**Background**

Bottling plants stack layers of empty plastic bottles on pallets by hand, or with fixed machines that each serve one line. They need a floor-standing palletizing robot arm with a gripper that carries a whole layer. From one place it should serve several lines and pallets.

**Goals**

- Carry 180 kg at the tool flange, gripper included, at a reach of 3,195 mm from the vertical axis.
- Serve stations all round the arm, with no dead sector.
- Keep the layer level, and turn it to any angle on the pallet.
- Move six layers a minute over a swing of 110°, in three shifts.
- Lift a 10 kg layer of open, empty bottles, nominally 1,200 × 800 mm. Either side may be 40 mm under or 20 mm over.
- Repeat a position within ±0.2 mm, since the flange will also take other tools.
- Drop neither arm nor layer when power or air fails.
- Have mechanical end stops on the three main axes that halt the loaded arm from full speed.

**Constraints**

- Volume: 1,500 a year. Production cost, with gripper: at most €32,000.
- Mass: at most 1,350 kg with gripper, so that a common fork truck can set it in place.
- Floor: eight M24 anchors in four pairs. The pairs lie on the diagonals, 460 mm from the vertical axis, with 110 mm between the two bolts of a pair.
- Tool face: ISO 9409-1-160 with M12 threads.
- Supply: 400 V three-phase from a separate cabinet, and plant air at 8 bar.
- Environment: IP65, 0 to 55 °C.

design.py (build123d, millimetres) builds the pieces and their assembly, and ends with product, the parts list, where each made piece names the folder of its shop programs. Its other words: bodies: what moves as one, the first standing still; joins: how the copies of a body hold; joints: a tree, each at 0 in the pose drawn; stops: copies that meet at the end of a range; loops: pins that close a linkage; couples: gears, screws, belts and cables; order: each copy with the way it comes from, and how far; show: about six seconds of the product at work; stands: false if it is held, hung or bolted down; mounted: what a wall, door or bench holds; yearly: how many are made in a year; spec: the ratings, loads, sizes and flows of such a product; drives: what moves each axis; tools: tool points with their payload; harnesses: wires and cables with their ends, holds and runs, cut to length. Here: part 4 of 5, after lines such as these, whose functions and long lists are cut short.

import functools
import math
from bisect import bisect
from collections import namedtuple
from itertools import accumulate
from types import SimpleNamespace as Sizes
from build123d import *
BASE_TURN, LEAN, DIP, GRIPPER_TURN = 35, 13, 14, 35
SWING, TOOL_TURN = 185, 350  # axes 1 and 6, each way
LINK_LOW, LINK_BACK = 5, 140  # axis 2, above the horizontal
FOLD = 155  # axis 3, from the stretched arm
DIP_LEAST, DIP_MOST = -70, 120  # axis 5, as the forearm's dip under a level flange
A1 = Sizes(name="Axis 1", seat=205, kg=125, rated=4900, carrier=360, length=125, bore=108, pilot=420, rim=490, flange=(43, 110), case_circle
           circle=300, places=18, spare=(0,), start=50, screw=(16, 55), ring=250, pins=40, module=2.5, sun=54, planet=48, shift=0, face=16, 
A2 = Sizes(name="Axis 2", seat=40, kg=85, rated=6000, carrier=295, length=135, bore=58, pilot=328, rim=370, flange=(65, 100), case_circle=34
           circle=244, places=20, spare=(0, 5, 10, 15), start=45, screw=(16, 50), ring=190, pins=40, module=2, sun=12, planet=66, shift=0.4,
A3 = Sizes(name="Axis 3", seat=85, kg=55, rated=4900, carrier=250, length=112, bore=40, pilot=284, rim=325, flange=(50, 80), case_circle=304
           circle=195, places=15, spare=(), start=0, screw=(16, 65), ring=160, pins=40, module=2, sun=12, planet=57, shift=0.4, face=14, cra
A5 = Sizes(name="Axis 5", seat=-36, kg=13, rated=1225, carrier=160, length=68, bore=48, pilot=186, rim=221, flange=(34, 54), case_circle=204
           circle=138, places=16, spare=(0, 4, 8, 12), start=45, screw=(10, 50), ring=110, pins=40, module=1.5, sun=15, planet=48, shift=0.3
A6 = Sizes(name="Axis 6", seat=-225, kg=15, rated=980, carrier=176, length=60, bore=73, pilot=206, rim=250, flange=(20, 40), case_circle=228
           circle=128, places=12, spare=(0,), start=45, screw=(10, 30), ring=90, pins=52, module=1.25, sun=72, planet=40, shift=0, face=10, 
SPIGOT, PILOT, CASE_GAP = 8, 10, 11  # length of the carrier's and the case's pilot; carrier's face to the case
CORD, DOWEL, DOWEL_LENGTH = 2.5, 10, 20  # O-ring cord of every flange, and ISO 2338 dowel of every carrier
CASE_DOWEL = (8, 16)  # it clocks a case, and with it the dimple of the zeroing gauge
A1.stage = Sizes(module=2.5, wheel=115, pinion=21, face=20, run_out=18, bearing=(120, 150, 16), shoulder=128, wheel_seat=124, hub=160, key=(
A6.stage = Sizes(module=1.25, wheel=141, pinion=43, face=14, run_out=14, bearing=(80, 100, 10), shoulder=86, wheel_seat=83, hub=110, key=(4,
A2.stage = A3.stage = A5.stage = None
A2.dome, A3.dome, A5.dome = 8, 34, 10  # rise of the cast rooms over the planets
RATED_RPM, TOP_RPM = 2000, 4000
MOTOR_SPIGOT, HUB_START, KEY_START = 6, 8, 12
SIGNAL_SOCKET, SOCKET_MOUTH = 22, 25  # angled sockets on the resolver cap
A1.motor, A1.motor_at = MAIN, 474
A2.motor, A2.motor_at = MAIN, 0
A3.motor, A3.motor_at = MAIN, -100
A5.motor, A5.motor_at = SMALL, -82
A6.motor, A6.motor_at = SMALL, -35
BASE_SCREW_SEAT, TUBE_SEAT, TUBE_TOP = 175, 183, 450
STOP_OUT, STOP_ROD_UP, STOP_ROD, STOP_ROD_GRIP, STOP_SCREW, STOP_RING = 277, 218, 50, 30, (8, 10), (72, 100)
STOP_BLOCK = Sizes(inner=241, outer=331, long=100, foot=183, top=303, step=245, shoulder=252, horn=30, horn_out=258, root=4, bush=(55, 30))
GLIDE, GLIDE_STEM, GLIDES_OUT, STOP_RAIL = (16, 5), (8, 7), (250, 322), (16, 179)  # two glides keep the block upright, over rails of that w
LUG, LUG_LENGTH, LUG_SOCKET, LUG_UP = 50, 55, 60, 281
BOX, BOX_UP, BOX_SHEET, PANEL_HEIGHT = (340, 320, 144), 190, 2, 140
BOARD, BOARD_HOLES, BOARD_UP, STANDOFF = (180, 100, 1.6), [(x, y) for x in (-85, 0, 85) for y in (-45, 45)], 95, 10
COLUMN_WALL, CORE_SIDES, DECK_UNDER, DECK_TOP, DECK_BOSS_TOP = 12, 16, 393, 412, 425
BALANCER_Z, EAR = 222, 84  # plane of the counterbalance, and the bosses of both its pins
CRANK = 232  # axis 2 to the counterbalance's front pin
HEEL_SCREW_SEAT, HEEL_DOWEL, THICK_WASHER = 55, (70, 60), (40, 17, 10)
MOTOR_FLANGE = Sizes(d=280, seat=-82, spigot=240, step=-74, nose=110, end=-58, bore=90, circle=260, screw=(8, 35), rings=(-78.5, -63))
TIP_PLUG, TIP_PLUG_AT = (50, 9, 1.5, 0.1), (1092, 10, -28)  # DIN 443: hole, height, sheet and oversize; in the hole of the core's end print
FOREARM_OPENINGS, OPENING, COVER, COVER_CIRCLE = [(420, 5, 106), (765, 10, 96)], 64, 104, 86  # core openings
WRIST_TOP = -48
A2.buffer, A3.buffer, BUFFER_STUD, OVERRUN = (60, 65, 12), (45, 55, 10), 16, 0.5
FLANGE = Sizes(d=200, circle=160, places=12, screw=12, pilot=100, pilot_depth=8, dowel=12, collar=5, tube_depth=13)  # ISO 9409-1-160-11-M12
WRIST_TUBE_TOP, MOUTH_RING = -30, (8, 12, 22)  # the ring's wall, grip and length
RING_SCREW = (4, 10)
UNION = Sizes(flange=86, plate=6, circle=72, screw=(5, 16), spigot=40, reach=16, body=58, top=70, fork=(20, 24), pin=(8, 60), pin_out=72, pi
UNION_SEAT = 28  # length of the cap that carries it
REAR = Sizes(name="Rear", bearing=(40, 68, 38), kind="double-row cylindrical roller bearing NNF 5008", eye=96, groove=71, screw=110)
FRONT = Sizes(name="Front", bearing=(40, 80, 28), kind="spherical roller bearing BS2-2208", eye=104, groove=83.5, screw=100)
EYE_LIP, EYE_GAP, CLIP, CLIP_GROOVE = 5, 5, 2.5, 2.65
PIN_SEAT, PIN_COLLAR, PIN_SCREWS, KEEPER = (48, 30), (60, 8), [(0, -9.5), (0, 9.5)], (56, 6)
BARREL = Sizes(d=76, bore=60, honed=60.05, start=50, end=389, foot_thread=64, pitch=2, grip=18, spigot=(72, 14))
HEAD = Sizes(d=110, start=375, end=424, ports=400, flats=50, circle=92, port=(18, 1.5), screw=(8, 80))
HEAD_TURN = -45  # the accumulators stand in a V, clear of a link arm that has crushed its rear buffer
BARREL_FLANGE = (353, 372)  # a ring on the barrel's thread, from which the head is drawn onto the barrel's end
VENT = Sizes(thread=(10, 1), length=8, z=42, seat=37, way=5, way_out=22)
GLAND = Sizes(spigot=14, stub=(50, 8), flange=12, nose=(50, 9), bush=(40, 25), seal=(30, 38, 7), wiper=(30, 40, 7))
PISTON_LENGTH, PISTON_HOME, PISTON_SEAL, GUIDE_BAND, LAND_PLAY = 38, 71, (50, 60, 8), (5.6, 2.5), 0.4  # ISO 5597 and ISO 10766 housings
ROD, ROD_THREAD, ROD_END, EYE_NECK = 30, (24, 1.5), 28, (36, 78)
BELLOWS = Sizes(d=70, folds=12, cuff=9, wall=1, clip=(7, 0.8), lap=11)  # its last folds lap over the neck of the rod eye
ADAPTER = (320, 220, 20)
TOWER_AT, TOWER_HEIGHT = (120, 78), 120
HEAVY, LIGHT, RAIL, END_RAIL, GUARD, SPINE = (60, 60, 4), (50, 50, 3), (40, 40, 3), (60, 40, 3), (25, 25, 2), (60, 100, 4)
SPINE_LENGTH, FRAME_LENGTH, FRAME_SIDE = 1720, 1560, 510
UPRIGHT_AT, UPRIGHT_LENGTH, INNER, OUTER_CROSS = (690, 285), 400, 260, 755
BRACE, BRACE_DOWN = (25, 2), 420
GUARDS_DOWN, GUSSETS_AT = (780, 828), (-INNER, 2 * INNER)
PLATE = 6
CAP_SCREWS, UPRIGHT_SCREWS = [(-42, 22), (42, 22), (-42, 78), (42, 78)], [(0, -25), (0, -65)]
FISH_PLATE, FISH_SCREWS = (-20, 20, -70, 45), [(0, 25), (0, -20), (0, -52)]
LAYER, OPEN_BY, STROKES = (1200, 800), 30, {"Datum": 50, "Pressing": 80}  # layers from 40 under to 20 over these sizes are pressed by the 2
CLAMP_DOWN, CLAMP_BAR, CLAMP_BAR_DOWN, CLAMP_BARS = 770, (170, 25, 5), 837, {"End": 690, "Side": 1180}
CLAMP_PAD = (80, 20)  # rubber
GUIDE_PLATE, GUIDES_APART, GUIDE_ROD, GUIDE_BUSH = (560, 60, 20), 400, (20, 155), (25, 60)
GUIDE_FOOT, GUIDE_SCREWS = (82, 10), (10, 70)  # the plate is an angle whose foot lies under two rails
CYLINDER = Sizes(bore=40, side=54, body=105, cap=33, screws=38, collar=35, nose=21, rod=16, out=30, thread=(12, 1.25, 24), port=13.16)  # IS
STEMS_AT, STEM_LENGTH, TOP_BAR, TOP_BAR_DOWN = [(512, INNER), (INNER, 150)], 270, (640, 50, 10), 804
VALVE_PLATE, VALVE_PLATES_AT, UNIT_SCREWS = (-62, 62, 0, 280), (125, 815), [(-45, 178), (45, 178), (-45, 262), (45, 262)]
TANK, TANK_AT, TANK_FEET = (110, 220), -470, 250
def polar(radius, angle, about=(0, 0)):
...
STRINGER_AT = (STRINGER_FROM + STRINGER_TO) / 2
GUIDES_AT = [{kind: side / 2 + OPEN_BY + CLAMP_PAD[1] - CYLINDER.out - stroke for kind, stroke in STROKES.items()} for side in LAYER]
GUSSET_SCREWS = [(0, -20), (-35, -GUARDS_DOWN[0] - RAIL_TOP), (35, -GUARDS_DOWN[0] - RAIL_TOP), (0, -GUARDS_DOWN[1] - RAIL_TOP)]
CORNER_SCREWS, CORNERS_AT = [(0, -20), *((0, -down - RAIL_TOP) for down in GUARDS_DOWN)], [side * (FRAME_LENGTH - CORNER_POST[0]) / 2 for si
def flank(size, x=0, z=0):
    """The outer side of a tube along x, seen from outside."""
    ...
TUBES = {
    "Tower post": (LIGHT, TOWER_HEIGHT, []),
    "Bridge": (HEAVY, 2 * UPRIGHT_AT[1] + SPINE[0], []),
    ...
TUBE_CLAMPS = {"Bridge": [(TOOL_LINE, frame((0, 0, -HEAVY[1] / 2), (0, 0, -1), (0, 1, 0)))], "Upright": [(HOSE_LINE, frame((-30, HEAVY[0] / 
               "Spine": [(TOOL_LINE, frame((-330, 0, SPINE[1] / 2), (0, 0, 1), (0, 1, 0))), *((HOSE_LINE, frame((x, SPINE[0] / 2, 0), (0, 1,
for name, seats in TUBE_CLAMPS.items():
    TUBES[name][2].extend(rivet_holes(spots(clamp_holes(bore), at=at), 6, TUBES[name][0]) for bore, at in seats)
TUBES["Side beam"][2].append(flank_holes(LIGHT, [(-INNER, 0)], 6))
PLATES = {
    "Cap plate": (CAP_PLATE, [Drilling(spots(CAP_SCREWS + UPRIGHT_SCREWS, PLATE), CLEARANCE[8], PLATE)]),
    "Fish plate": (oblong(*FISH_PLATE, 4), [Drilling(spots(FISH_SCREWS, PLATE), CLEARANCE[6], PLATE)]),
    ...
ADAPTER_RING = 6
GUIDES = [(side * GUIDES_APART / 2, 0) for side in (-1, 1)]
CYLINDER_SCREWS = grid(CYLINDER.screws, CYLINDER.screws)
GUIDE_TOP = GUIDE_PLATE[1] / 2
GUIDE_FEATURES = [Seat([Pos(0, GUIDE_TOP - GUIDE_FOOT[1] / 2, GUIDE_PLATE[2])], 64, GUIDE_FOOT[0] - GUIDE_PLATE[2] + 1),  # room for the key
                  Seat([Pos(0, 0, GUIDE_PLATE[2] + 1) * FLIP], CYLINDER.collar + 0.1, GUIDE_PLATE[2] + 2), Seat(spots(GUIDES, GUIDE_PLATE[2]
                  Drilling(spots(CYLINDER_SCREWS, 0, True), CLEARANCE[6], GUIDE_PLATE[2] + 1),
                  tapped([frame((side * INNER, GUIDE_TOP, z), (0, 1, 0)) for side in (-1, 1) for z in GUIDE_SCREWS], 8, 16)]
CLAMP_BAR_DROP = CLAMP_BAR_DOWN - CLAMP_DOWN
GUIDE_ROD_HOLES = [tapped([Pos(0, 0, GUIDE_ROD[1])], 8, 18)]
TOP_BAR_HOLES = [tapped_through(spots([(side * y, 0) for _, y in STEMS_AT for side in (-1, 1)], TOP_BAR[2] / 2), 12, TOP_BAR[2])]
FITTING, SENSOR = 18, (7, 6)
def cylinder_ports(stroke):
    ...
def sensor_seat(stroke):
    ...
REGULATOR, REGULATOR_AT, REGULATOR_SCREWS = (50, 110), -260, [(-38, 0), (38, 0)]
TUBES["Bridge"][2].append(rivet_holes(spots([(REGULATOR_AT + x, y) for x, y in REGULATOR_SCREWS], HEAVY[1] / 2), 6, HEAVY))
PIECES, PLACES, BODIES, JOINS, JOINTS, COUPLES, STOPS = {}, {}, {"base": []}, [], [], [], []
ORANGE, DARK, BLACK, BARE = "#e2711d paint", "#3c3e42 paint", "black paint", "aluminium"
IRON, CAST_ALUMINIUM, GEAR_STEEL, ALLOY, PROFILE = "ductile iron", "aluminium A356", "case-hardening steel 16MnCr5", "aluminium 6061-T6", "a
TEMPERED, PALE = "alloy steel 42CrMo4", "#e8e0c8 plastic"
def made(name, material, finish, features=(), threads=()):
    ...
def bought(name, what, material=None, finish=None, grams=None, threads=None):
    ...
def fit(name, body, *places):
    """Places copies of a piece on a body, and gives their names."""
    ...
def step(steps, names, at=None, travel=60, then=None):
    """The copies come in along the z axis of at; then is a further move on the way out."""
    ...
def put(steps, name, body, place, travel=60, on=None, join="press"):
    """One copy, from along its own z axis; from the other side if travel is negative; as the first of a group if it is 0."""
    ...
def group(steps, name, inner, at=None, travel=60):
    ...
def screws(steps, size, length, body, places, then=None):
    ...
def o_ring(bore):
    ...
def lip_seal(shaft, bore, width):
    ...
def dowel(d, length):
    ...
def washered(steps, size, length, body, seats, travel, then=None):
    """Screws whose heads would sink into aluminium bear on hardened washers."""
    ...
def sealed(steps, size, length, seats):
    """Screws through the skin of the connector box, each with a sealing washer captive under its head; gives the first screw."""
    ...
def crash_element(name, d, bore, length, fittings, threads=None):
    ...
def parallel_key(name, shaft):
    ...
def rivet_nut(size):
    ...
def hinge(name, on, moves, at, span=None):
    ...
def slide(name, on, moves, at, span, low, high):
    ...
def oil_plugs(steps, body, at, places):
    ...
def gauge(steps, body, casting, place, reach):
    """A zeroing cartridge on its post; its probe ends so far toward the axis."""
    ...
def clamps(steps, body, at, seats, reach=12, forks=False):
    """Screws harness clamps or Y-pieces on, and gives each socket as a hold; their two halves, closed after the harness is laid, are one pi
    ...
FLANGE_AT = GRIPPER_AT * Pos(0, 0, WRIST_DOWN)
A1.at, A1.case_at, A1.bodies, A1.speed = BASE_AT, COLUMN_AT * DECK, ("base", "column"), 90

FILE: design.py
A2.at, A2.case_at, A2.bodies, A2.speed = COLUMN_AT * SHOULDER, LINK_AT, ("column", "link arm"), 90
A3.at, A3.case_at, A3.bodies, A3.speed = FOREARM_AT, LINK_AT * ELBOW, ("forearm", "link arm"), 100
A5.at, A5.case_at, A5.bodies, A5.speed = WRIST_AT, FOREARM_AT * TIP, ("wrist", "forearm"), 173
A6.at, A6.case_at, A6.bodies, A6.speed = FLANGE_AT, WRIST_AT * HAND, ("gripper", "wrist"), 242
BEND = 90 - LEAN + DIP
hinge(A1.name, "base", "column", A1.at, [BASE_TURN - SWING, BASE_TURN + SWING])
hinge(A2.name, "column", "link arm", A2.at, [LINK_LOW - 90 + LEAN, LINK_BACK - 90 + LEAN])
hinge(A3.name, "link arm", "forearm", A3.at, [BEND - FOLD, BEND])
hinge(A5.name, "forearm", "wrist", A5.at, [DIP_LEAST - DIP, DIP_MOST - DIP])
hinge(A6.name, "wrist", "gripper", A6.at, [-TOOL_TURN - GRIPPER_TURN, TOOL_TURN - GRIPPER_TURN])
# Each motor's place, with its sockets on +x
A1.motor_place = COLUMN_AT * MOTOR_1_SEAT * Rot(0, 0, 90) * FLIP
A2.motor_place = A2.at * Rot(0, 0, 180)
A3.motor_place = A3.at * Pos(0, 0, A3.motor_at)
A5.motor_place = A5.at * Pos(0, 0, A5.motor_at) * Rot(0, 0, 90)
A6.motor_place = WRIST_AT * MOTOR_6_SEAT * Rot(0, 0, 90) * FLIP


def reducer(steps, axis, side):
    """The bought reducer with its seal, O-rings, dowels and centre gear; it comes from that side along its axis."""
    name, (carrier_body, case_body), inner = axis.name, axis.bodies, []
    at, case_at = axis.at * Pos(0, 0, axis.seat), axis.case_at * Pos(0, 0, axis.seat)
    unit = f"cycloidal reducer {axis.rim} mm, {axis.pins} pins, {axis.rated} N m, with main bearings" + ", hollow" * bool(axis.stage)
    size, grams = axis.screw[0], axis.kg * 1000
    taps = [thread(size, COARSE[size], 0, 1.9 * size, False, Pos(*p)) for p in axis.carrier_holes]
    axis.case, = fit(bought(f"{name} reducer case", unit, "alloy steel", ORANGE, 0.3 * grams), case_body, case_at)
    axis.carrier_copy, = fit(bought(f"{name} reducer carrier", unit, "alloy steel", "grey steel", 0.6 * grams, taps), carrier_body, at)
    parts = fit(bought(f"{name} main bearing", unit, "bearing steel", "ground steel", 0.02 * grams), case_body, *(case_at * Pos(0, 0, z) for z in axis.races_z))
    sun_turn = math.degrees(math.atan2(*way(at.inverse() * case_at, 1, 0, 0)[1::-1])) if axis.stage else 0
    axis.planets = []
    for k in range(3):
        place = at * Rot(0, 0, 120 * k) * Pos(axis.cranks, 0) * Rot(0, 0, 180 + (180 - sun_turn * axis.sun) / axis.planet)
        axis.planets += fit(bought(f"{name} planet", unit, "alloy steel", "bright steel"), f"{name} crank {k + 1}", place)
        hinge(f"{name} crank {k + 1}", carrier_body, f"{name} crank {k + 1}", place)
    turns = axis.pins * (1 if axis in (A1, A2) else -1)
    COUPLES.extend({"follows": f"{name} crank {k + 1}", "drive": name, "ratio": turns, "between": [planet, axis.case], "unit": True} for k, planet in enumerate(axis.planets))
    if axis.stage:  # a hollow reducer comes with the centre gear's lower bearing
        for ring, body in (("outer", carrier_body), ("inner", f"{name} centre gear")):
            parts += fit(bought(f"{name} lower bearing {ring} ring", unit, "bearing steel", "ground steel"), body, at * Pos(0, 0, axis.stage.bearings_z[0]))
    step(inner, [axis.case, axis.carrier_copy, *parts, *axis.planets])
    put(inner, lip_seal(axis.carrier, axis.carrier + 16, 8), case_body, case_at * Pos(0, 0, CASE_GAP), -25, axis.case)
    for bore, body, place in ((axis.ring, carrier_body, at * Pos(0, 0, 0.3 * CORD)), (axis.pilot - 4, case_body, case_at * Pos(0, 0, axis.flange[1] + PILOT / 2))):
        put(inner, o_ring(bore), body, place, 50 if body == case_body else -10)
    put(inner, dowel(DOWEL, DOWEL_LENGTH), carrier_body, at * Pos(*axis.dowel[0], -DOWEL_LENGTH / 2), -20, axis.carrier_copy)
    put(inner, dowel(*CASE_DOWEL), case_body, case_at * Pos(*axis.case_dowel[0], axis.flange[1] - CASE_DOWEL[1] / 2), 20, axis.case)
    if axis.stage:
        centre_gear(inner, axis)
    if axis is A1:
        put(inner, made("Stop lug", TEMPERED, ORANGE), case_body, case_at * LUG_SEAT, LUG_SOCKET + 10, axis.case)
    group(steps, f"{name} reducer", inner, at if side > 0 else at * FLIP, 150)


def case_screws(steps, axis):
    screws(steps, *axis.case_screw, axis.bodies[1], spots(axis.case_holes, axis.seat + axis.flange[0], True, axis.case_at))


def centre_gear(steps, axis):
    """The hollow gear takes its wheel and upper bearing on the bench, and is then eased into the planets by hand; retaining compound holds its lower end."""
    stage, at, body, inner = axis.stage, axis.case_at * Pos(0, 0, axis.seat), f"{axis.name} centre gear", []
    unit = "thin section ball bearing {} x {} x {}, C3".format(*stage.bearing)
    hinge(body, axis.bodies[1], body, at)
    gear = put(inner, made(body, GEAR_STEEL, "ground steel"), body, at, 0, f"{axis.name} lower bearing inner ring-1", "glue")
    put(inner, parallel_key(f"{axis.name} wheel key", stage), body, at * wheel_key_at(stage), 12, gear)
    put(inner, made(f"{axis.name} wheel", GEAR_STEEL, "ground steel"), body, at, 60, gear)
    rings = [fit(bought(f"{axis.name} upper bearing {ring} ring", unit, "bearing steel", "ground steel"), on, at * Pos(0, 0, stage.bearings_z[1]))[0] for ring, on in (("inner", body), ("outer", axis.bodies[1]))]
    JOINS.append([step(inner, rings, at, 30), gear, "press"])
    group(steps, body, inner, at, 100)


def motor(steps, axis):
    """The servomotor with its sockets, key and pinion."""
    m, name, place, inner = axis.motor, axis.name, axis.motor_place, []
    body, rotor_body = axis.bodies[bool(axis.stage)], f"{name} rotor"
    unit = (f"AC servomotor 400 V {m.torque[0] * RATED_RPM / 9550:.1f} kW {m.amps[0]} A, rated {m.torque[0]} N m at {RATED_RPM} rpm ({m.torque[1]} peak), to {TOP_RPM} rpm, "
            f"with shaft seal, resolver and 24 V spring brake of {m.holds} N m")
    if axis.stage:
        shaft = axis.case_at * Pos(axis.offset, 0, axis.motor_at) * Rot(0, 0, 180 + 180 / axis.pinion.count) * FLIP
    else:
        shaft = axis.at * Pos(0, 0, axis.motor_at)
    parts = [fit(bought(f"{m.name} motor {part}", unit, "steel", finish, share * m.kg * 1000), on, at)[0] for part, finish, share, on, at in
             (("stator", BLACK, 0.6, body, place), ("rotor", "bright steel", 0.22, rotor_body, shaft), ("brake", BLACK, 0.13, body, place), ("resolver", BLACK, 0.04, body, place))]
    axis.drive, axis.sockets = parts[:2], {}
    for kind, side in zip(("power", "signal"), (1, -1) if axis is A2 else (-1, 1)):
        at = place * radial(m.body / 2, 0, m.brake / -2 + (8 - m.length) / 2) * Pos(0, side * m.sockets_apart / 2) * Rot(0, 0, 180)
        parts += fit(bought(f"{m.name} motor {kind} socket", unit, "zinc", "dark grey paint", 80), body, at)
        axis.sockets[kind] = {"on": parts[-1], "at": point(at, SOCKET_MOUTH, 0, m.socket_out), "out": way(at, 1, 0, 0), "row": way(at, 0, 1, 0)}
    step(inner, parts)
    put(inner, o_ring(m.spigot - 4), body, place * Pos(0, 0, MOTOR_SPIGOT / 2), 70)
    put(inner, parallel_key(f"{m.name} motor key", m), rotor_body, shaft * key_at(m), 12, parts[1])
    pinion = put(inner, made(f"{name} pinion", GEAR_STEEL, "ground steel", pinion_holes(m)), rotor_body, shaft, on=parts[1])
    size, length = m.set_screw
    put(inner, bought(f"Set screw M{size}x{length}", f"ISO4026 M{size}x{length}"), rotor_body, shaft * key_at(m) * Pos(0, 0, m.key[1] + length), 15)
    group(steps, f"{name} motor", inner, place * FLIP, axis.pinion.z[1] + 20)
    screws(steps, *m.screw, body, spots(motor_holes(m), -m.plate, True, place))
    hinge(rotor_body, body, rotor_body, shaft * FLIP if axis.stage else shaft)
    if axis.stage:
        gear = f"{name} centre gear"
        COUPLES.append({"follows": gear, "drive": f"{name} crank 1", "ratio": -axis.planet / axis.sun - 1 / axis.pins, "between": [f"{gear}-1", axis.planets[0]]})
        COUPLES.append({"follows": rotor_body, "drive": gear, "ratio": -axis.stage.wheel / axis.stage.pinion, "between": [pinion, f"{name} wheel-1"]})
    else:
        COUPLES.append({"follows": rotor_body, "drive": f"{name} crank 1", "ratio": -axis.planet / axis.sun, "between": [pinion, axis.planets[0]]})


def tube_top(steps, axis, at, body, housing, top, ring):
    """The seal round a cable tube, and the ring or cap on its end."""
    put(steps, lip_seal(*axis.stage.seal), axis.bodies[1], at * Pos(0, 0, top) * FLIP, -50, housing)
    place = frame(point(at, z=axis.tube_z[1] - MOUTH_RING[1]), (0, 0, 1), (0, 1, 0))
    put(steps, ring, body, place, 20, f"{axis.name} cable tube-1")
    put(steps, bought("Set screw M4", "ISO4026 M{}x{}".format(*RING_SCREW)), body, place * mouth_holes(axis)[0].places[0], 15)
    return place


# Screws are of class 12.9, and tightened to its full torque on iron and steel. On aluminium they are tightened to a preload that their washers bear:
# 125 kN on the carrier of axis 3 (123 N/mm2), 48 kN on that of axis 5 (168 N/mm2), 25 kN on the adapter plate, 15 kN on the motor flange, 5 kN in the gripper's frame. All threads are locked with threadlocker.
# At a friction of 0.12 the elbow so holds 21.9 kN m, and 14.9 when scatter and settling leave 85 kN; its drive's peak is 12.25 and its brake gives 13.3
ORDER = []

# Axis 1 is built upside down on a stand, then set on the floor
bench = []
put(bench, made("Column", IRON, ORANGE, COLUMN_FEATURES), "column", COLUMN_AT, 0)
reducer(bench, A1, -1)
case_screws(bench, A1)
foot = []
put(foot, made("Base", IRON, DARK, BASE_FEATURES), "base", BASE_AT, 0)
put(foot, made("Axis 1 cable tube", "steel C45", "ground steel"), "base", BASE_AT * Pos(0, 0, TUBE_SEAT), on="Base-1")
stop_at = BASE_AT * STOP_ROD_AT
block = []
slider = put(block, made("Trailing stop", TEMPERED, "blackened steel", STOP_BLOCK_FEATURES), "trailing stop", BASE_AT, 0)
for turn in (Location(), FLIP):
    bush = bought("Stop bush", "wrapped bush ISO3547 {} x {} x {}, PTFE-lined".format(STOP_ROD, *STOP_BLOCK.bush), "bronze", "bronze")
    put(block, bush, "trailing stop", stop_at * turn * Pos(0, 0, STOP_BLOCK.long / 2 - STOP_BLOCK.bush[1] - 1), 40, slider)
for seat in GLIDE_SEATS:
    put(block, bought("Glide", "press-in glide button {} x {}, bronze-filled PTFE".format(*GLIDE), "PTFE", "#7a6a4a plastic"), "trailing stop", BASE_AT * seat, 15, slider)
put(block, bought("Grease nipple", "grease nipple DIN71412 A M6", "steel", "zinc steel", threads=[thread(6, COARSE[6], 0, -5.5)]), "trailing stop", BASE_AT * NIPPLE_SEAT, 25)  # it fills the room between the bushes
group(foot, "trailing stop", block, BASE_AT, 100)
ring = crash_element("Stop ring", STOP_RING[0], STOP_ROD, STOP_RING[1], f"a bore that grips a rod of {STOP_ROD}")
rings = fit(ring, "base", *(stop_at * turn * Pos(0, 0, STOP_EARS / 2 - STOP_RING[1]) for turn in (FLIP, Location())))
step(foot, rings, BASE_AT, 100)
put(foot, made("Stop rod", TEMPERED, "chrome"), "base", stop_at * Pos(0, 0, -STOP_ROD_LENGTH / 2), STOP_ROD_LENGTH + 5, rings)
step(foot, fit(bought("Set screw M8", "ISO4026 M{}x{}".format(*STOP_SCREW)), "base", *(BASE_AT * place * Pos(0, 0, -STOP_ROD_EASED) for place in STOP_SCREWS)), BASE_AT * STOP_SCREWS[0], 20)
slide("trailing stop", "base", "trailing stop", stop_at, [-STOP_TRAVEL, STOP_TRAVEL], *(["Trailing stop-1", ring] for ring in rings))
gauge(foot, "base", "Base-1", BASE_AT * BASE_POST, 48)
oil_plugs(foot, "base", BASE_AT, [BASE_DRAIN])
put(foot, bought("Earth washer", "ISO7089 M8"), "base", BASE_AT * BASE_EARTH, 20)  # the site's earth lead goes under it
screws(foot, 8, 12, "base", [BASE_AT * BASE_EARTH * Pos(0, 0, WASHERS[8][2])])
group(bench, "base", foot, BASE_AT * FLIP, 280)
screws(bench, *A1.screw, "base", spots(A1.carrier_holes, BASE_SCREW_SEAT, True, BASE_AT))
group(ORDER, "axis 1", bench)
tube_top(ORDER, A1, BASE_AT, "base", "Column-1", DECK_BOSS_TOP, made("Axis 1 mouth ring", "acetal (POM)", "black plastic", mouth_holes(A1)))
oil_plugs(ORDER, "column", COLUMN_AT, COLUMN_PLUGS)
COLUMN_HOLDS = clamps(ORDER, "column", COLUMN_AT, COLUMN_CLAMPS)
motor(ORDER, A1)


def buffers(steps, axis, body, at, seats):
    d, length, stud = axis.buffer
    name = crash_element(f"{axis.name} buffer", d, 0, length, f"stud M{stud} and face plate", [thread(stud, COARSE[stud], 0, -BUFFER_STUD)])
    for seat in seats:
        put(steps, name, body, at * seat, BUFFER_STUD + 4)


# The link arm takes both its reducers on the bench
buffers(ORDER, A2, "column", COLUMN_AT, SHOULDER_BUFFERS)
gauge(ORDER, "column", "Column-1", COLUMN_AT * COLUMN_POST, 18)
REAR.at, FRONT.at = COLUMN_AT * REAR.seat, LINK_AT * FRONT.seat
put(ORDER, made("Rear pivot pin", TEMPERED, "ground steel"), "column", REAR.at, on="Column-1")
bench = []
put(bench, made("Link arm", IRON, ORANGE, LINK_FEATURES), "link arm", LINK_AT, 0)
for axis in (A2, A3):
    reducer(bench, axis, -1)
    case_screws(bench, axis)
put(bench, made("Front pivot pin", TEMPERED, "ground steel"), "link arm", FRONT.at, on="Link arm-1")
put(bench, bought("Core plug", "sealing plug 40, EPDM", "rubber EPDM", "black rubber"), "link arm", LINK_AT * CORE_PLUG_SEAT, 20, "Link arm-1")
for place in LINK_BOSSES:
    put(bench, bought("Thread cap", "protective screw cap M10", "PP", PALE, threads=[thread(10, COARSE[10], 0, -8)]), "link arm", LINK_AT * place, 15)
oil_plugs(bench, "link arm", LINK_AT, LINK_PLUGS)
LINK_HOLDS = clamps(bench, "link arm", LINK_AT, LINK_CLAMPS)
group(ORDER, "link arm", bench, LINK_AT, 200)
screws(ORDER, *A2.screw, "column", spots(A2.carrier_holes, 17, True, A2.at))
motor(ORDER, A2)

# Counterbalance; nothing on it is welded. Piston and rod eye are tightened against the rod's flats to 220 N m, 65 kN, so that their shoulders stay shut under the whole pull.
# The head turns freely on the barrel, and its flange with it on the thread: it is set to its angle from the foot's flats on a surface plate, and its eight screws, 20 kN each, then hold it with 600 N m.
# The vent valve only lets out, and threadlocker seals the foot: the room behind the piston draws in no plant air, and its vacuum adds 0.3 kN to the pull
rear, front = (Vector(point(pivot.at, z=BALANCER_Z - pivot.top)) for pivot in (REAR, FRONT))
SPAN = (front - rear).length
BALANCER_AT = frame(rear, front - rear, Vector(0, 1, 0).cross(front - rear))
DRAWN, GAITER = SPAN - round(PIN_SPAN - CRANK), SPAN - EYE_NECK[1] + BELLOWS.lap - GLAND_NOSE
head_at = BALANCER_AT * Rot(0, 0, HEAD_TURN)
piston_at, gland_at, eye_at = BALANCER_AT * Pos(0, 0, PISTON_HOME + DRAWN), head_at * Pos(0, 0, HEAD.end), BALANCER_AT * Pos(0, 0, SPAN) * Rot(0, 180, 0)
barrel_threads = [thread(BARREL.foot_thread, BARREL.pitch, BARREL.start, FOOT_END + 1, False), thread(BARREL.d, BARREL.pitch, *BARREL_THREAD)]
bench, piston, gland = [], [], []
put(bench, made("Cylinder barrel", "structural steel S355", BLACK, threads=barrel_threads), "balancer", BALANCER_AT, 0)
put(bench, made("Cylinder foot", "steel C45", BLACK, VENT_HOLES, [thread(BARREL.foot_thread, BARREL.pitch, BARREL.start + 2 * BARREL.pitch, FOOT_END)]), "balancer", BALANCER_AT, -30)
what = "vent valve M10x1 with sealing ring and cap, opens outward at 0.2 bar, IP67"
put(bench, bought("Vent valve", what, "brass", "brass", threads=[thread(*VENT.thread, 0, -VENT.length)]), "balancer", BALANCER_AT * VENT_SEAT, 15)
put(bench, made("Barrel flange", "steel C45", BLACK, BARREL_FLANGE_HOLES, [thread(BARREL.d, BARREL.pitch, *BARREL_FLANGE, False)]), "balancer", head_at, 50)
put(piston, made("Piston rod", TEMPERED, "chrome", threads=[thread(*ROD_THREAD, end[2][1], end[-1][1]) for end in ROD_ENDS]), "balancer rod", piston_at * Pos(0, 0, PISTON_LENGTH), 0)
put(piston, made("Piston", "steel C45", "bright steel", [PISTON_THREAD]), "balancer rod", piston_at, -40)
seal = bought("Piston seal", "piston U-cup seal {1} x {0} x {2}, polyurethane, 400 bar".format(*PISTON_SEAL), "TPU", "blue plastic")
put(piston, seal, "balancer rod", piston_at * Pos(0, 0, PISTON_GROOVES[1][1][0]), -25, "Piston-1")  # stretched over the land, it grips the root of its groove
band = bought("Guide band", "guide strip {} x {}, bronze-filled PTFE, cut from the roll".format(*GUIDE_BAND), "PTFE", "#7a6a4a plastic")
piston.append({"put": fit(band, "balancer rod", *(piston_at * Pos(0, 0, span[0]) for _, span in PISTON_GROOVES[::2])), "in_place": "wound"})
group(bench, "piston", piston, BALANCER_AT, HEAD.end)
put(bench, o_ring(BARREL.spigot[0] - 4), "balancer", BALANCER_AT * Pos(0, 0, BARREL_RING), 150)
put(bench, made("Cylinder head", "steel C45", BLACK, HEAD_FEATURES), "balancer", head_at, 170)
put(gland, made("Gland", "steel C45", BLACK), "balancer", gland_at, 0)
put(gland, bought("Rod seal", "rod U-cup seal {} x {} x {}, polyurethane, 400 bar".format(*GLAND.seal), "TPU", "blue plastic"), "balancer", gland_at * Pos(0, 0, ROD_SEAL_AT) * FLIP, 40)
put(gland, bought("Rod bush", "bronze bush {} x {} x {} with oil grooves".format(ROD, *GLAND.bush), "bronze", "bronze"), "balancer", gland_at * Pos(0, 0, GLAND_FOOT), -30, "Gland-1")
put(gland, bought("Wiper", "double-lip wiper {} x {} x {}, polyurethane in a steel case".format(*GLAND.wiper), "TPU", "blue plastic"), "balancer", gland_at * Pos(0, 0, WIPER_AT), 15, "Gland-1")
put(gland, o_ring(BARREL.bore - 4), "balancer", gland_at * Pos(0, 0, GLAND_RING), -30)
group(bench, "gland", gland, BALANCER_AT, 150)
screws(bench, *HEAD.screw, "balancer", spots(GLAND_SCREWS, GLAND.flange, at=gland_at))
gaiter_at, gaiter = BALANCER_AT * Pos(0, 0, GLAND_NOSE), []
what = f"bellows {BELLOWS.d} with cuffs {GLAND.nose[0]} and {EYE_NECK[0]} and a breather, {BELLOWS.folds} folds, 30 closed and 325 open, NBR-coated fabric"
put(gaiter, bought("Gaiter", what, "rubber NBR", "black rubber"), "balancer", gaiter_at, 0, "Gland-1")
for seat, z in ((GLAND.nose[0], 1 - BELLOWS.cuff), (EYE_NECK[0], GAITER + 1.5)):
    put(gaiter, bought(f"Cuff clip {seat}", f"ear clamp {seat + 2} x {BELLOWS.clip[0]}", "stainless steel", "stainless steel"), "balancer", gaiter_at * Pos(0, 0, z), math.copysign(12, z), "Gaiter-1", "clamp")
group(bench, "gaiter", gaiter, BALANCER_AT, 120)
put(bench, made("Rod eye", TEMPERED, BLACK, [EYE_THREAD]), "balancer rod", eye_at, -40)
PIVOTS = ((REAR, "Cylinder foot-1", "balancer", "column"), (FRONT, "Rod eye-1", "balancer rod", "link arm"))
for pivot, eye, body, link in PIVOTS:
    at, unit = pivot.at * Pos(0, 0, EYE_GAP + EYE_LIP), "sealed {}, {} x {} x {}".format(pivot.kind, *pivot.bearing)
    rings = [fit(bought(f"{pivot.name} eye bearing {ring} ring", unit, "bearing steel", "ground steel"), on, at)[0] for ring, on in (("outer", body), ("inner", link))]
    JOINS.append([step(bench, rings, at, 50), eye, "press"])
    clip = bought(f"Circlip {pivot.bearing[1]}", f"internal circlip DIN472 {pivot.bearing[1]} x {CLIP}", "spring steel", "blackened steel")
    PIECES[clip]["flexible"] = True
    put(bench, clip, body, at * Pos(0, 0, pivot.bearing[2] + 0.05), 15, eye, "snap")
for port in HEAD_PORTS:
    put(bench, bought("Accumulator", "diaphragm accumulator 1 l, 330 bar, nitrogen at 88 bar, M18x1.5 with sealing ring", "steel", BLACK, 4800, [thread(*HEAD.port, 0, -12)]), "balancer", head_at * port, 20)
what = "pressure gauge 40 mm, 400 bar, on a filling valve M12x1.5 with a 330 bar burst disc"
put(bench, bought("Pressure gauge", what, "stainless steel", "stainless steel", 350, [thread(12, 1.5, 0, -12)]), "balancer", head_at * GAUGE_PORT * Rot(0, 0, 180), 20)
group(ORDER, "counterbalance", bench, COLUMN_AT, 200)
for pivot, _, _, link in PIVOTS:  # two screws draw keeper and pin onto the casting
    at = pivot.at * Pos(0, 0, pin_profile(pivot)[-1][1])
    put(ORDER, made("Keeper", "structural steel S355", "blackened steel"), link, at, 15)
    screws(ORDER, 10, pivot.screw, link, spots(PIN_SCREWS, KEEPER[1], at=at))
hinge("balancer swing", "column", "balancer", REAR.at, [-25, 20])
slide("balancer stroke", "balancer", "balancer rod", BALANCER_AT, [FOOT_END - PISTON_HOME - DRAWN, HEAD.end + GLAND_FOOT - PISTON_LENGTH - PISTON_HOME - DRAWN],
      ["Piston-1", "Cylinder foot-1"], ["Piston-1", "Gland-1"])

# Forearm
bench = []

put(bench, made("Forearm", CAST_ALUMINIUM, ORANGE, FOREARM_FEATURES), "forearm", FOREARM_AT, 0)
put(bench, bought("Tip plug", f"sealing cap DIN443 {TIP_PLUG[0]}", "steel", "zinc steel"), "forearm", FOREARM_AT * TIP_PLUG_SEAT * Pos(0, 0, -6), 20, "Forearm-1")  # pressed in with retaining compound, which also seals it
reducer(bench, A5, -1)
case_screws(bench, A5)
oil_plugs(bench, "forearm", FOREARM_AT, FOREARM_PLUGS)
gauge(bench, "forearm", "Forearm-1", FOREARM_AT * FOREARM_POST, 18.5)
buffers(bench, A3, "forearm", FOREARM_AT, ELBOW_BUFFERS)
for seat in COVER_SEATS:
    put(bench, made("Access cover", "steel DC01", ORANGE), "forearm", FOREARM_AT * seat)  # bedded on flange sealant
    screws(bench, 5, 10, "forearm", spots(circle_of(COVER_CIRCLE, 4, 45), BOX_SHEET, at=FOREARM_AT * seat))
put(bench, made("Elbow bracket", "mild steel S235", BLACK, BRACKET_TAPS), "forearm", FOREARM_AT * BRACKET_SEAT)
screws(bench, 8, 16, "forearm", spots(BRACKET_SCREWS, BRACKET[2], at=FOREARM_AT * BRACKET_SEAT))
FOREARM_HOLDS = [*clamps(bench, "forearm", FOREARM_AT * BRACKET_SEAT, [BRACKET_CLAMP], BRACKET[2] + 1, forks=True),
                 *clamps(bench, "forearm", FOREARM_AT, FOREARM_CLAMPS[:1]), *clamps(bench, "forearm", FOREARM_AT, FOREARM_CLAMPS[1:], forks=True)]
group(ORDER, "forearm", bench, FOREARM_AT * FLIP, 350)
what = f"thick hardened washer M{A3.screw[0]}, {THICK_WASHER[0]} x {THICK_WASHER[2]}, 300 HV"
step(ORDER, fit(bought("Washer M16", what, "steel", "blackened steel"), "forearm", *(A3.at * seat for seat in HEEL_SCREWS)), A3.at * FLIP, 170)
screws(ORDER, *A3.screw, "forearm", [A3.at * seat * Pos(0, 0, THICK_WASHER[2]) for seat in HEEL_SCREWS])
bench = []
put(bench, made("Motor flange", ALLOY, ORANGE, MOTOR_FLANGE_HOLES), "forearm", FOREARM_AT, 0)
for d, z in MOTOR_FLANGE_RINGS:
    put(bench, o_ring(d - 4), "forearm", FOREARM_AT * Pos(0, 0, z), 30)
group(ORDER, "motor flange", bench, FOREARM_AT * FLIP)
washered(ORDER, *MOTOR_FLANGE.screw, "forearm", spots(MOTOR_FLANGE_SCREWS, A3.motor_at, True, A3.at), 20)
motor(ORDER, A3)

# Wrist
bench, flange = [], []
put(bench, made("Wrist housing", CAST_ALUMINIUM, ORANGE, WRIST_FEATURES), "wrist", WRIST_AT, 0)
reducer(bench, A6, -1)
case_screws(bench, A6)
put(flange, made("Tool flange", TEMPERED, "blackened steel", FLANGE_FEATURES), "gripper", GRIPPER_AT, 0)
put(flange, made("Axis 6 cable tube", "steel C45", "ground steel"), "gripper", FLANGE_AT * Pos(0, 0, A6.tube_z[0]), on="Tool flange-1")
group(bench, "flange", flange, GRIPPER_AT * FLIP, 220)
screws(bench, *A6.screw, "gripper", spots(A6.carrier_holes, 11, True, GRIPPER_AT))
UNION_AT = tube_top(bench, A6, FLANGE_AT, "gripper", "Wrist housing-1", WRIST_TOP, made("Union cap", ALLOY, "anodised aluminium", CAP_HOLES)) * Pos(0, 0, UNION_SEAT)
STATOR_AT = frame(point(UNION_AT), (0, 0, 1), way(WRIST_AT * UNION_PIN, 1, 0, 0))
put(bench, dowel(*UNION.pin), "wrist", WRIST_AT * UNION_PIN * Pos(0, 0, -15), 30, "Wrist housing-1")
for post, reach in zip(WRIST_POSTS, (18.5, 43)):
    gauge(bench, "wrist", "Wrist housing-1", WRIST_AT * post, reach)
oil_plugs(bench, "wrist", WRIST_AT, WRIST_PLUGS)
WRIST_HOLDS = clamps(bench, "wrist", WRIST_AT, WRIST_CLAMPS)
motor(bench, A6)
group(ORDER, "wrist", bench, WRIST_AT * FLIP, 300)
washered(ORDER, *A5.screw, "wrist", spots(A5.carrier_holes, WRIST_SCREW_SEAT, True, A5.at), 20)
motor(ORDER, A5)

# Connector box
BOX_AT = BASE_AT * BOX_SEAT


def earth_stud(steps, at, where):
    """A screw through masked sheet, with two nuts for a ring lug; gives the screw and the lug's seat."""
    stud, seat = sealed(steps, 6, 16, spots([where], 0, True, at)), at * Pos(*where, BOX_SHEET + 5.2)
    for z in (-5.2, 1):
        put(steps, bought("Earth nut", "ISO4032 M6"), "base", seat * Pos(0, 0, z), 25)
    return stud, seat


bench = []
put(bench, made("Connector box", "steel DC01", BLACK), "base", BOX_AT, 0)
put(bench, made("Box frame", "mild steel S235", BLACK, FRAME_TAPS), "base", BOX_AT * Pos(0, 0, BOX[2]), 20, "Connector box-1", "weld")  # TIG, all round
for place in TRANSIT_NUTS:
    put(bench, rivet_nut(5), "base", BOX_AT * place, 20, "Connector box-1", "crimp")
for corner, turn in zip(grid(*BOX[:2]), (180, 90, 270, 0)):
    place = BOX_AT * Pos(*corner) * Rot(0, 0, turn)
    strip = fit(bought("Corner seal", f"corner sealing strip 4 x 4 x {BOX[2]}, EPDM", "rubber EPDM", "black rubber"), "base", place)
    JOINS.append([step(bench, strip, place * radial(0, 45, 0), 20), "Connector box-1", "glue"])
standoff = bought("Standoff", "hexagon standoff M3 x 10", "brass", "brass", threads=[thread(3, COARSE[3], 0, STANDOFF, False)])
step(bench, fit(standoff, "base", *spots(BOARD_POSTS, BOX_SHEET, at=BOX_AT)), BOX_AT)
sealed(bench, 3, 8, spots(BOARD_POSTS, 0, True, BOX_AT))
BOARD_AT = BOX_AT * Pos(0, BOARD_UP, BOX_SHEET + STANDOFF)
put(bench, made("Resolver board", "FR4", "green plastic"), "base", BOARD_AT, 150)
screws(bench, 3, 6, "base", spots(BOARD_HOLES, BOARD[2], at=BOARD_AT))
BOX_STUDS = [earth_stud(bench, BOX_AT, where) for where in EARTH_STUDS]
put(bench, made("Box gasket", "foam", "black rubber"), "base", BOX_AT * GASKET_SEAT, 20, "Box frame-1", "glue")  # closed-cell EPDM, self-adhesive
step(bench, fit(bought("Spacer", "spacer ring {} x {} x {}".format(*SPACER), "brass", "nickel"), "base", *spots(FRAME_SCREWS, at=BOX_AT * GASKET_SEAT)), BOX_AT, 10)
group(ORDER, "connector box", bench, BOX_AT, 150)
sealed(ORDER, 8, 16, spots(BOX_SCREWS, BOX_SHEET, at=BOX_AT))
what = "split EMC cable transit 84 x 60 with gasket, IP65, conductive inserts for 32 lines"
BASE_HOLD = {"by": put(ORDER, bought("Cable transit", what, "aluminium", "grey paint"), "base", BOX_AT * TRANSIT_AT, BOX[2] + 30), "at": point(BOX_AT * TRANSIT_AT, z=-8), "along": way(BOX_AT)}
sealed(ORDER, 5, 25, spots(TRANSIT_SCREWS, TRANSIT_FLANGE[2], at=BOX_AT * TRANSIT_AT))
PANEL_AT, bench = BOX_AT * COVERS_SEAT, []
put(bench, made("Connector panel", "steel DC01", BLACK), "base", PANEL_AT, 0)
put(bench, bought("Motor socket", "heavy-duty panel housing 24 B with gasket and modular insert, 690 V 40 A, 32 poles, IP65", "aluminium", "grey paint", 450), "base", PANEL_AT * MOTOR_SOCKET_AT * FLIP, 20)
sealed(bench, 4, 12, spots(MOTOR_SOCKET_SCREWS, -4, True, PANEL_AT * MOTOR_SOCKET_AT))
step(bench, fit(bought("Nut M4", "ISO4032 M4"), "base", *spots(MOTOR_SOCKET_SCREWS, BOX_SHEET, at=PANEL_AT * MOTOR_SOCKET_AT)), PANEL_AT, 20)
PANEL_STUD = earth_stud(bench, PANEL_AT, COVER_STUDS[PANEL])
PANEL_SOCKETS = {}
for kind, socket in ROUND_SOCKETS.items():
    at, what = PANEL_AT * Pos(*socket.at) * FLIP, f"{socket.kind}, M20x1.5 with O-ring"
    PANEL_SOCKETS[kind] = put(bench, bought(socket.name, what, "brass", "nickel", 70, [thread(SOCKET_THREAD, 1.5, 0, -14)]), "base", at, 20), at * FLIP * Pos(0, 0, 14)
    put(bench, bought("Socket nut", "panel nut M20x1.5", "brass", "nickel", threads=[thread(SOCKET_THREAD, 1.5, 0, 4, False)]), "base", at * FLIP * Pos(0, 0, BOX_SHEET), 20)
PANEL_STEPS = bench

# Gripper; its welds are TIG fillets
SIDES, ACROSS, ERECT = (Location(), Rot(0, 0, 180)), Rot(0, 0, 90), Rot(0, -90, 0)
for name in TUBES:
    made(name, PROFILE, BARE)
for name in PLATES:
    made(name, "aluminium 5052-H32", BARE)


def rivet_nuts(steps, copy):
    """Sets flush blind rivet nuts in that tube."""
    name, number = copy.rsplit("-", 1)
    (_, _, wall), _, holes = TUBES[name]
    for row in (row for row in holes if row.depth == wall):
        size, places = next(size for size, nut in RIVET_NUTS.items() if nut[0] == row.d), [PLACES[name][int(number) - 1] * place for place in row.places]
        nuts = fit(rivet_nut(size), "gripper", *places)
        step(steps, nuts, places[0], 20)
        JOINS.extend([nut, copy, "crimp"] for nut in nuts)


def after_welding(steps):
    for copy in [copy for done in steps for copy in done["put"] if copy.rsplit("-", 1)[0] in TUBES]:
        rivet_nuts(steps, copy)


def weld_on(steps, name, place, to, side=-1):
    copy = step(steps, fit(name, "gripper", GRIPPER_AT * place), GRIPPER_AT if side > 0 else GRIPPER_AT * FLIP, 120)
    JOINS.extend([copy, other, "weld"] for other in to)
    return copy


def screw_on(steps, name, at, size, length, points, then=None):
    step(steps, fit(name, "gripper", at), at, 20, then)
    screws(steps, size, length, "gripper", spots(points, PLATE, at=at), then)


upper, lower = [], []
put(upper, made("Adapter plate", ALLOY, BARE), "gripper", GRIPPER_AT, 0)
posts = [weld_on(upper, "Tower post", Pos(x, y, BRIDGE_TOP + TOWER_HEIGHT / 2) * ERECT, ["Adapter plate-1"]) for x, y in grid(2 * TOWER_AT[0], 2 * TOWER_AT[1])]
bridges = [weld_on(upper, "Bridge", side * Pos(-TOWER_AT[0], 0, BRIDGE_TOP - HEAVY[1] / 2) * ACROSS, pair) for side, pair in zip(SIDES, (posts[:2], posts[2:]))]
spines = [weld_on(upper, "Spine", side * Pos(0, -UPRIGHT_AT[1], SPINE_TOP - SPINE[1] / 2), bridges) for side in SIDES]
beams = [weld_on(upper, "Cross beam", Pos(x, 0, SPINE_FOOT - LIGHT[1] / 2) * ACROSS, spines) for x in (-OUTER_CROSS, -INNER, INNER, OUTER_CROSS)]
for side in SIDES:
    weld_on(upper, "Side beam", side * Pos(0, -UPPER_SIDE, SPINE_FOOT - LIGHT[1] / 2), beams)
after_welding(upper)
UNIT_SEATS = [GRIPPER_AT * Pos(0, -UPRIGHT_AT[1]) * flank(SPINE, x, SPINE_FOOT) for x in VALVE_PLATES_AT]
unit_taps = [thread(6, COARSE[6], 0, -14, False, Pos(*p)) for p in UNIT_SCREWS]
for at, unit in zip(UNIT_SEATS, (bought("Valve terminal", "valve terminal, four bistable 5/2 solenoid valves 24 V 1 W, two on regulator plates, pressure sensor, CANopen node", "aluminium", "grey paint", 1300, unit_taps),
                                 bought("Sensor box", "CANopen input module 24 V, four M8 inputs 0 to 10 V, bus terminator, IP67", "PBT-GF30", "grey plastic", 400, unit_taps))):
    screw_on(upper, "Valve plate", at, 8, 25, [(x, SPINE[1] / 2) for x in (-30, 30)])
    step(upper, fit(unit, "gripper", at), GRIPPER_AT, 150)
    screws(upper, 6, 16, "gripper", spots(UNIT_SCREWS, PLATE, at=at))
TANK_SEAT, REGULATOR_SEAT = GRIPPER_AT * Pos(TANK_AT, -UPPER_SIDE, SPINE_FOOT), GRIPPER_AT * Pos(-TOWER_AT[0], REGULATOR_AT, BRIDGE_TOP) * ACROSS
put(upper, bought("Air tank", "air reservoir 2 l, 16 bar, with non-return inlet and vent cock, on a foot", "stainless steel", "#7a84a0 paint", 1700), "gripper", TANK_SEAT)
screws(upper, 6, 20, "gripper", spots([(side * TANK_FEET / 2, 0) for side in (-1, 1)], 4, at=TANK_SEAT))
put(upper, bought("Regulator", "pressure regulator G1/4 with gauge, 10 bar", "zinc", "#b0a848 paint", 450), "gripper", REGULATOR_SEAT)
screws(upper, 6, 20, "gripper", spots(REGULATOR_SCREWS, 4, at=REGULATOR_SEAT))
GRIPPER_HOLDS = [hold for name in ("Bridge", "Spine") for hold in clamps(upper, "gripper", PLACES[name][0], TUBE_CLAMPS[name], 17)]
put(upper, made("Centring ring", "stainless steel 303", "stainless steel"), "gripper", GRIPPER_AT * Pos(0, 0, -ADAPTER_RING), 20)
put(upper, dowel(FLANGE.dowel, DOWEL_LENGTH), "gripper", GRIPPER_AT * Pos(*TOOL_DOWEL, -DOWEL_LENGTH / 2), 20, "Adapter plate-1")
group(ORDER, "upper frame", upper, GRIPPER_AT * FLIP)
washered(ORDER, 12, 35, "gripper", spots(TOOL_HOLES, -ADAPTER[2], True, GRIPPER_AT), 20, [*polar(8, GRIPPER_TURN), -200])  # up between the bridges

RAIL_LEVEL = Pos(0, 0, RAIL_TOP - RAIL[1] / 2)
rails = fit("Long rail", "gripper", *(GRIPPER_AT * side * RAIL_LEVEL * Pos(0, -FRAME_SIDE) for side in SIDES))
step(lower, rails)
for side in SIDES:
    ties = [weld_on(lower, name, side * RAIL_LEVEL * Pos(x, 0) * ACROSS, rails, 1) for name, x in (("Cross rail", INNER), ("End rail", UPRIGHT_AT[0]))]
    for y in (-INNER, INNER):
        weld_on(lower, "Stringer", side * RAIL_LEVEL * Pos(STRINGER_AT, y), ties, 1)
    uprights = [weld_on(lower, "Upright", side * Pos(UPRIGHT_AT[0], 0, RAIL_TOP + UPRIGHT_LENGTH / 2) * face * Pos(0, -UPRIGHT_AT[1]) * ERECT, ties[1:], 1) for face in SIDES]
    weld_on(lower, made("Brace", PROFILE, BARE), side * Pos(UPRIGHT_AT[0], 0, -BRACE_DOWN) * ACROSS, uprights, 1)
for side, rail in zip(SIDES, rails):
    weld_on(lower, "Middle upright", side * Pos(-INNER, -UPPER_SIDE, RAIL_TOP + MID_LENGTH / 2) * ERECT, [rail], 1)
after_welding(lower)
UPRIGHT_HOLDS = [hold for at in PLACES["Upright"][::3] for hold in clamps(lower, "gripper", at, TUBE_CLAMPS["Upright"], 17)]
CLAMP_UNITS, CLAMP_DRIVES, SHUT = [], [], {}
for k in range(4):
    body, bench, c, kind, (duty, stroke) = f"clamp {k + 1}", [], CYLINDER, list(CLAMP_BARS)[k % 2], list(STROKES.items())[k // 2]
    at = GRIPPER_AT * Rot(0, 0, 90 * k) * frame((GUIDES_AT[k % 2][duty], 0, -CLAMP_DOWN), (1, 0, 0), (0, 1, 0))
    bar_at, unit, inlets = at * Pos(0, 0, c.out + stroke), f"ISO air cylinder {c.bore} x {stroke}, magnetic piston, 754 N out and 633 N in at 6 bar", cylinder_ports(stroke)
    plate = put(bench, made("Guide plate", ALLOY, BARE, GUIDE_FEATURES), "gripper", at, 0)
    for place in spots(GUIDES, GUIDE_PLATE[2] - GUIDE_BUSH[1], at=at):
        put(bench, bought("Guide bush", "sintered bush {} x {} x {}".format(GUIDE_ROD[0], *GUIDE_BUSH), "sintered bronze", "bronze"), "gripper", place, -30, plate)
    taps = [thread(6, COARSE[6], 0, -16, False, Pos(*p)) for p in CYLINDER_SCREWS] + [thread(c.port, 1.337, 0, -10, False, port) for port in inlets]
    taps.append(thread(3, COARSE[3], 0, -4.5, False, sensor_seat(stroke)))
    pair = fit(bought(f"{duty} cylinder", unit, "aluminium", "anodised aluminium", 500 + 3 * stroke, taps), "gripper", at)
    pair += fit(bought(f"{duty} cylinder rod", unit, "steel C45", "chrome", 210 + 1.6 * stroke, [thread(*c.thread[:2], c.out, c.out + c.thread[2])]), body, at * Pos(0, 0, stroke))
    step(bench, pair, at * FLIP, 150)
    sensor = put(bench, bought(f"{duty} sensor", f"magnetic piston position sensor {stroke} mm, 24 V, 0 to 10 V, with lead", "PA6", "black plastic"), "gripper", at * sensor_seat(stroke), 15)
    screws(bench, 3, 10, "gripper", [at * sensor_seat(stroke) * Pos(0, 0, SENSOR[1])])
    screws(bench, 6, 30, "gripper", spots(CYLINDER_SCREWS, GUIDE_PLATE[2], at=at))
    fitting = bought("Push-in fitting", "push-in fitting G1/4, 6 mm, with throttle", "brass", "nickel", 25, [thread(c.port, 1.337, 0, -8)])
    fittings = fit(fitting, "gripper", *(at * port for port in inlets))
    step(bench, fittings, GRIPPER_AT, 15)
    step(bench, fit(made("Guide rod", "stainless steel 303", "stainless steel", GUIDE_ROD_HOLES), body, *spots(GUIDES, -GUIDE_ROD[1], at=bar_at)), at, 140)
    bar = put(bench, made(f"{kind} clamp bar", PROFILE, BARE), body, bar_at * Pos(0, -CLAMP_BAR_DROP), 40)
    pad = bought(f"{kind} pad", "rubber strip {} x {} x {}, 50 Shore A".format(*CLAMP_PAD, CLAMP_BARS[kind]), "rubber NBR", "grey rubber")
    put(bench, pad, body, bar_at * Pos(0, -CLAMP_BAR_DROP - CLAMP_BAR[0] / 2), -30, bar, "glue")
    screws(bench, 8, 20, body, spots(GUIDES, CLAMP_BAR[2], at=bar_at))
    put(bench, bought("Rod nut", "ISO4035 M12x1.25"), body, bar_at * Pos(0, 0, CLAMP_BAR[2]), 30)
    group(lower, body, bench, GRIPPER_AT * FLIP, 100)
    for x in (-INNER, INNER):
        screw_on(lower, "Saddle", at * frame((x, GUIDE_TOP + RAIL[1], 0), (0, 1, 0), (0, 0, 1)), 8, 55, [(z, 0) for z in GUIDE_SCREWS])
    slide(body, "gripper", body, at, [-stroke, 0], pair, pair)
    CLAMP_UNITS.append((at, stroke, sensor, fittings))
    force = {"Datum": 630, "Pressing": 525}[duty]  # it clamps by pulling
    CLAMP_DRIVES.append({"joint": body, "by": pair, "rated": force, "peak": force, "speed": 200})
    SHUT[body] = {"Datum": -50, "Pressing": -30}[duty]  # on a layer of the nominal size, which gives by 20

for side in SIDES:
    for x, y in STEMS_AT:
        bar_at = GRIPPER_AT * side * Pos(x, 0, -TOP_BAR_DOWN) * ACROSS
        stems, bench, nut = [(-y, 0), (y, 0)], [], bought("Nut M12", "ISO4032 M12")
        put(bench, made("Top bar", ALLOY, BARE, TOP_BAR_HOLES), "gripper", bar_at, 0)
        step(bench, fit(bought("Stem", f"ROD M12x{STEM_LENGTH}"), "gripper", *spots(stems, STEM_LENGTH - TOP_BAR[2] / 2, at=bar_at)), bar_at)
        washer, thick = bought("Large washer M12", "large washer ISO7093 M12, 37 x 3", "steel", "zinc steel"), LARGE_WASHER[2]  # it spans the rail from wall to wall
        for name, z, down in ((nut, TOP_BAR[2] / 2, False), (nut, TOP_BAR_DOWN + RAIL_FOOT - thick, True), (washer, TOP_BAR_DOWN + RAIL_FOOT, True)):
            step(bench, fit(name, "gripper", *spots(stems, z, down, bar_at)), bar_at, STEM_LENGTH)
        group(lower, f"top bar {len(PLACES['Top bar'])}", bench, bar_at * FLIP, STEM_LENGTH)
        for name, z in ((washer, 0), (nut, thick)):
            step(lower, fit(name, "gripper", *spots(stems, TOP_BAR_DOWN + RAIL_TOP + z, at=bar_at)), bar_at, STEM_LENGTH)
    outer = GRIPPER_AT * side * Pos(0, -FRAME_SIDE)
    hangers = [(name, outer * flank(RAIL, x, RAIL_TOP), points) for name, stations, points in (("Gusset", GUSSETS_AT, GUSSET_SCREWS), ("Corner post", CORNERS_AT, CORNER_SCREWS)) for x in stations]
    for name, at, points in hangers:
        screw_on(lower, name, at, 5, 20, points[:1])
    for name, down in zip(("Upper guard", "Lower guard"), GUARDS_DOWN):
        bench = []
        guard = put(bench, name, "gripper", outer * Pos(0, (GUARD[0] - RAIL[0]) / 2, -down), 0)
        rivet_nuts(bench, guard)
        group(lower, f"{name.lower()} {guard[-1]}", bench, GRIPPER_AT * FLIP, 100)
    screws(lower, 5, 20, "gripper", [place for _, at, points in hangers for place in spots(points[1:], PLATE, at=at)])
group(ORDER, "lower frame", lower, GRIPPER_AT * FLIP)
for side in SIDES:
    for x in (-UPRIGHT_AT[0], UPRIGHT_AT[0]):
        screw_on(ORDER, "Cap plate", GRIPPER_AT * side * Pos(0, -UPRIGHT_AT[1]) * flank(SPINE, x, SPINE_FOOT), 8, 25, CAP_SCREWS + UPRIGHT_SCREWS, [0, 0, 250])
    screw_on(ORDER, "Fish plate", GRIPPER_AT * side * Pos(0, -UPPER_SIDE) * flank(LIGHT, -INNER, SPINE_FOOT - LIGHT[1]), 6, 20, FISH_SCREWS)

# Rotary union, panel and lid go on when the harnesses are laid and plugged
unit = "rotary union with slip ring, one air way 6 mm 10 bar, five gold rings 2 A for 24 V, CAN and screen, IP65"
step(ORDER, [fit(bought(f"Union {part}", unit, "aluminium", BLACK), body, at)[0] for part, body, at in (("rotor", "gripper", UNION_AT), ("stator", "wrist", STATOR_AT))], UNION_AT)
screws(ORDER, *UNION.screw, "gripper", spots(UNION_SCREWS, UNION.plate, at=UNION_AT))
bench = []
put(bench, made("Box lid", "steel DC01", BLACK), "base", PANEL_AT, 0)
LID_STUD = earth_stud(bench, PANEL_AT, COVER_STUDS[LID])
for name, steps, side in (("connector panel", PANEL_STEPS, PANEL), ("box lid", bench, LID)):
    group(ORDER, name, steps, BOX_AT, 40)
    sealed(ORDER, *BOX_FRAME.screw, spots(cover_screws(side), 0, True, PANEL_AT))

# ---------------------------------------------------------------- Wiring
# The cabinet is left out: its mains fuses, five servo amplifiers limited in current and speed, fused 24 V outputs and two-channel stop circuit, which takes the torque off and lets the brakes close, end at the connector panel.
# Motor socket: 400 V three-phase from each amplifier, 20 A (57 peak) on 6 mm2 to axes 1 to 3 and 7.5 A (21 peak) on 1 mm2 to axes 5 and 6, each phase a screened core of its own; earth; and 24 V 1 A to each brake.
# Data socket: 24 V 0.3 A and RS-485 to the resolver board, fused 1 A; it makes 12 V for the excitation and 3.3 V, and reads each resolver and thermistor through four screened, twisted pairs.
# Probe socket: 12 V and two inputs for the zeroing probe.
# Tool socket: 24 V 0.5 A and CAN through the slip ring to the valve terminal and on to the sensor box. A layer is held when the datum bars are home, the pressing bars stand short of home, and the pressure is up.
# Every screen is earthed in the cable transit and on the shell of its round plug; the drain wire of a resolver cable goes to pin 9, that of a bus cable to pin 1.
# Axis 1: the lines are 5.9 across at most, bear 340 degrees a metre, and lie loose on the axis for 585. Axis 6 twists nothing: bus and air pass its rotary union.
# Air bulkhead: 8 bar through all axes to the regulator, then at 6 bar to the tank, the valves and the four clamp cylinders.
BOARD_PLUGS = [*((30 * k - 60, -33) for k in range(len(AXES))), (72, 20), (72, -4)]
DATA_NETS, PROBE_NETS = ["+24V", "GND", "BUS_A", "BUS_B"], ["+12V", "PROBE_A", "PROBE_B", "GND", "GND"]
DIN_COLOURS = ["white", "brown", "green", "yellow", "grey", "pink", "blue", "red", "black"]


def resolver_nets(axis):
    n = axis.name[-1]
    return ["EXC_P", "EXC_N", f"SIN{n}_P", f"SIN{n}_N", f"COS{n}_P", f"COS{n}_N", f"TEMP{n}", "GND", "SCREEN"]


def via(at, *points):
    return [point(at, *p) for p in points]


def end(on, by, at, z=0, **more):
    return {"on": on, "by": by, "at": point(at, z=z), "out": way(at), "row": way(at, 1, 0, 0), **more}


def lug(stud, seat):
    return end(stud, "ring M6", seat * frame((0, 0, 0), (0, -1, 0), (0, 0, 1)))


def fork(at, where, along, **more):
    """A breakout, or with tie= a cable tie."""
    return {"at": point(at, *where), "along": way(at, *along), **more}


def covered(cover, *route):
    return {"via": list(route), "cover": cover}


def cable(kind, start, stop, nets, colours, amps, pins=range(1, 10)):
    return {"kind": kind, "from": start, "to": stop, "cores": [[net, str(pin), str(pin), colour, amps] for net, pin, colour in zip(nets, pins, colours)]}


def bus(start, stop):
    """Pinned to CiA 303-1."""
    return cable("2x2x0.34 screened robot cable, 120 ohm", start, stop, ["TOOL_SCREEN", "TOOL_24V", "TOOL_0V", "CAN_H", "CAN_L"], ["grey", "red", "black", "white", "blue"], 0.5)


def hose(d, start, stop):
    return {"kind": f"black PU hose {d}x{d - 2}", "d": d, "from": start, "to": stop}


ARM_HARNESS = {
    "name": "Arm", "after": "Fish plate-2",
    "ends": {"tool": end(PANEL_SOCKETS["tool"][0], "solder", PANEL_SOCKETS["tool"][1], pitch=3), "air": end(PANEL_SOCKETS["air"][0], "fitting", PANEL_SOCKETS["air"][1]),
             "ring": end("Union stator-1", "M12 5", STATOR_AT * UNION_INLETS[0], PORT), "union": end("Union stator-1", "fitting", STATOR_AT * UNION_INLETS[1], PORT)},
    "holds": {**dict(zip(("base", "tail", "column", "arch", "link foot", "link head", "elbow", "elbow out", "elbow side", "forearm", "forearm tip", "motor outlet", "tool outlet", "wrist top", "wrist front", "wrist side"),
                         (BASE_HOLD, *COLUMN_HOLDS, *LINK_HOLDS, *FOREARM_HOLDS, *WRIST_HOLDS))),
              "rear": fork(COLUMN_AT, (-490, 450, -50), (0.1, -0.25, 1)), "strut": fork(COLUMN_AT, (-300, 497, 125), (1, 0.25, 0), tie="Column-1"),
              "motor 2": fork(COLUMN_AT * CABLE_WAY, (0, 0, 100), (0, 0, -1)), "motor 3": fork(FOREARM_AT, (190, 85, -135), (-0.5, -0.8, -0.25)),
              "motor 5": fork(WRIST_AT, (95, 105, -128), (-0.85, 0.45, -0.2)), "wrist arch": fork(WRIST_AT, (372, 178, 0), (-1, 0.3, 0))},
    "runs": [
        ["base", 1015, *via(BASE_AT, (-190, -30, 50), (-60, -5, 45), (0, 0, 110), (0, 0, 220)), *via(COLUMN_AT, (4, 450, 0), (16, 600, 0)), "arch"],
        covered("conduit 44", "arch", 725, *via(COLUMN_AT, (-12, 778, -16), (-115, 815, -68), (-240, 765, -155), (-320, 680, -192)), "tail"),
        covered("conduit 44", "tail", 275, *via(COLUMN_AT, (-460, 545, -182), (-492, 480, -125)), "rear"),
        covered("conduit 32", "rear", 305, *via(COLUMN_AT, (-462, 450, 50), (-390, 472, 112)), "strut"),
        covered("sleeve", "strut", 530, *via(COLUMN_AT, (-170, 512, 125), (-60, 508, 115), (10, 530, 77), (62, 562, 31)), "motor 2"),
        covered("conduit 32", "rear", 545, *via(COLUMN_AT, (-470, 412, 100), (-410, 400, 225), (-300, 398, 280)), "column",
                850, *via(COLUMN_AT, (0, 420, 345), (160, 445, 405), (290, 480, 355)), *via(LINK_AT, (-100, -6, 282)), "link foot",
                1115, *via(LINK_AT, (250, -6, 270), (550, -10, 240), (800, -10, 250), (960, -10, 305), (1070, -10, 337)), "link head",
                660, *via(LINK_AT, (1295, -20, 360), (1400, -90, 385), (1450, -195, 370)), "elbow"),
        ["elbow", 72, "elbow out"], ["elbow", 74, "elbow side"], ["forearm tip", 72, "motor outlet"], ["forearm tip", 73, "tool outlet"],
        covered("sleeve", "elbow side", 455, *via(FOREARM_AT, (342, 125, 172), (320, 170, 100), (275, 180, 20), (240, 172, -65), (215, 135, -115)), "motor 3"),
        covered("conduit 25", "elbow out", 340, *via(FOREARM_AT, (410, 84, 194), (520, 34, 146)), "forearm", 252, "forearm tip"),
        covered("conduit 21", "motor outlet", 630, *via(WRIST_AT, (-120, 45, 160), (20, 20, 218), (140, -5, 170)), "wrist top"),
        covered("sleeve", "wrist top", 280, *via(WRIST_AT, (195, 0, -20), (182, 22, -82), (142, 66, -118)), "motor 5"),
        covered("conduit 15", "tool outlet", 685, *via(WRIST_AT, (-120, 10, 200), (10, -12, 290), (160, -30, 225)), "wrist side",
                365, *via(WRIST_AT, (365, -160, 160), (425, -195, 90), (445, -165, 22)), "wrist front", 320, *via(WRIST_AT, (449, 30, 0), (432, 130, 0)), "wrist arch"),
        ["wrist arch", 135, "ring"], ["wrist arch", 155, "union"], ["base", 230, "tool"], ["base", 265, "air"]],
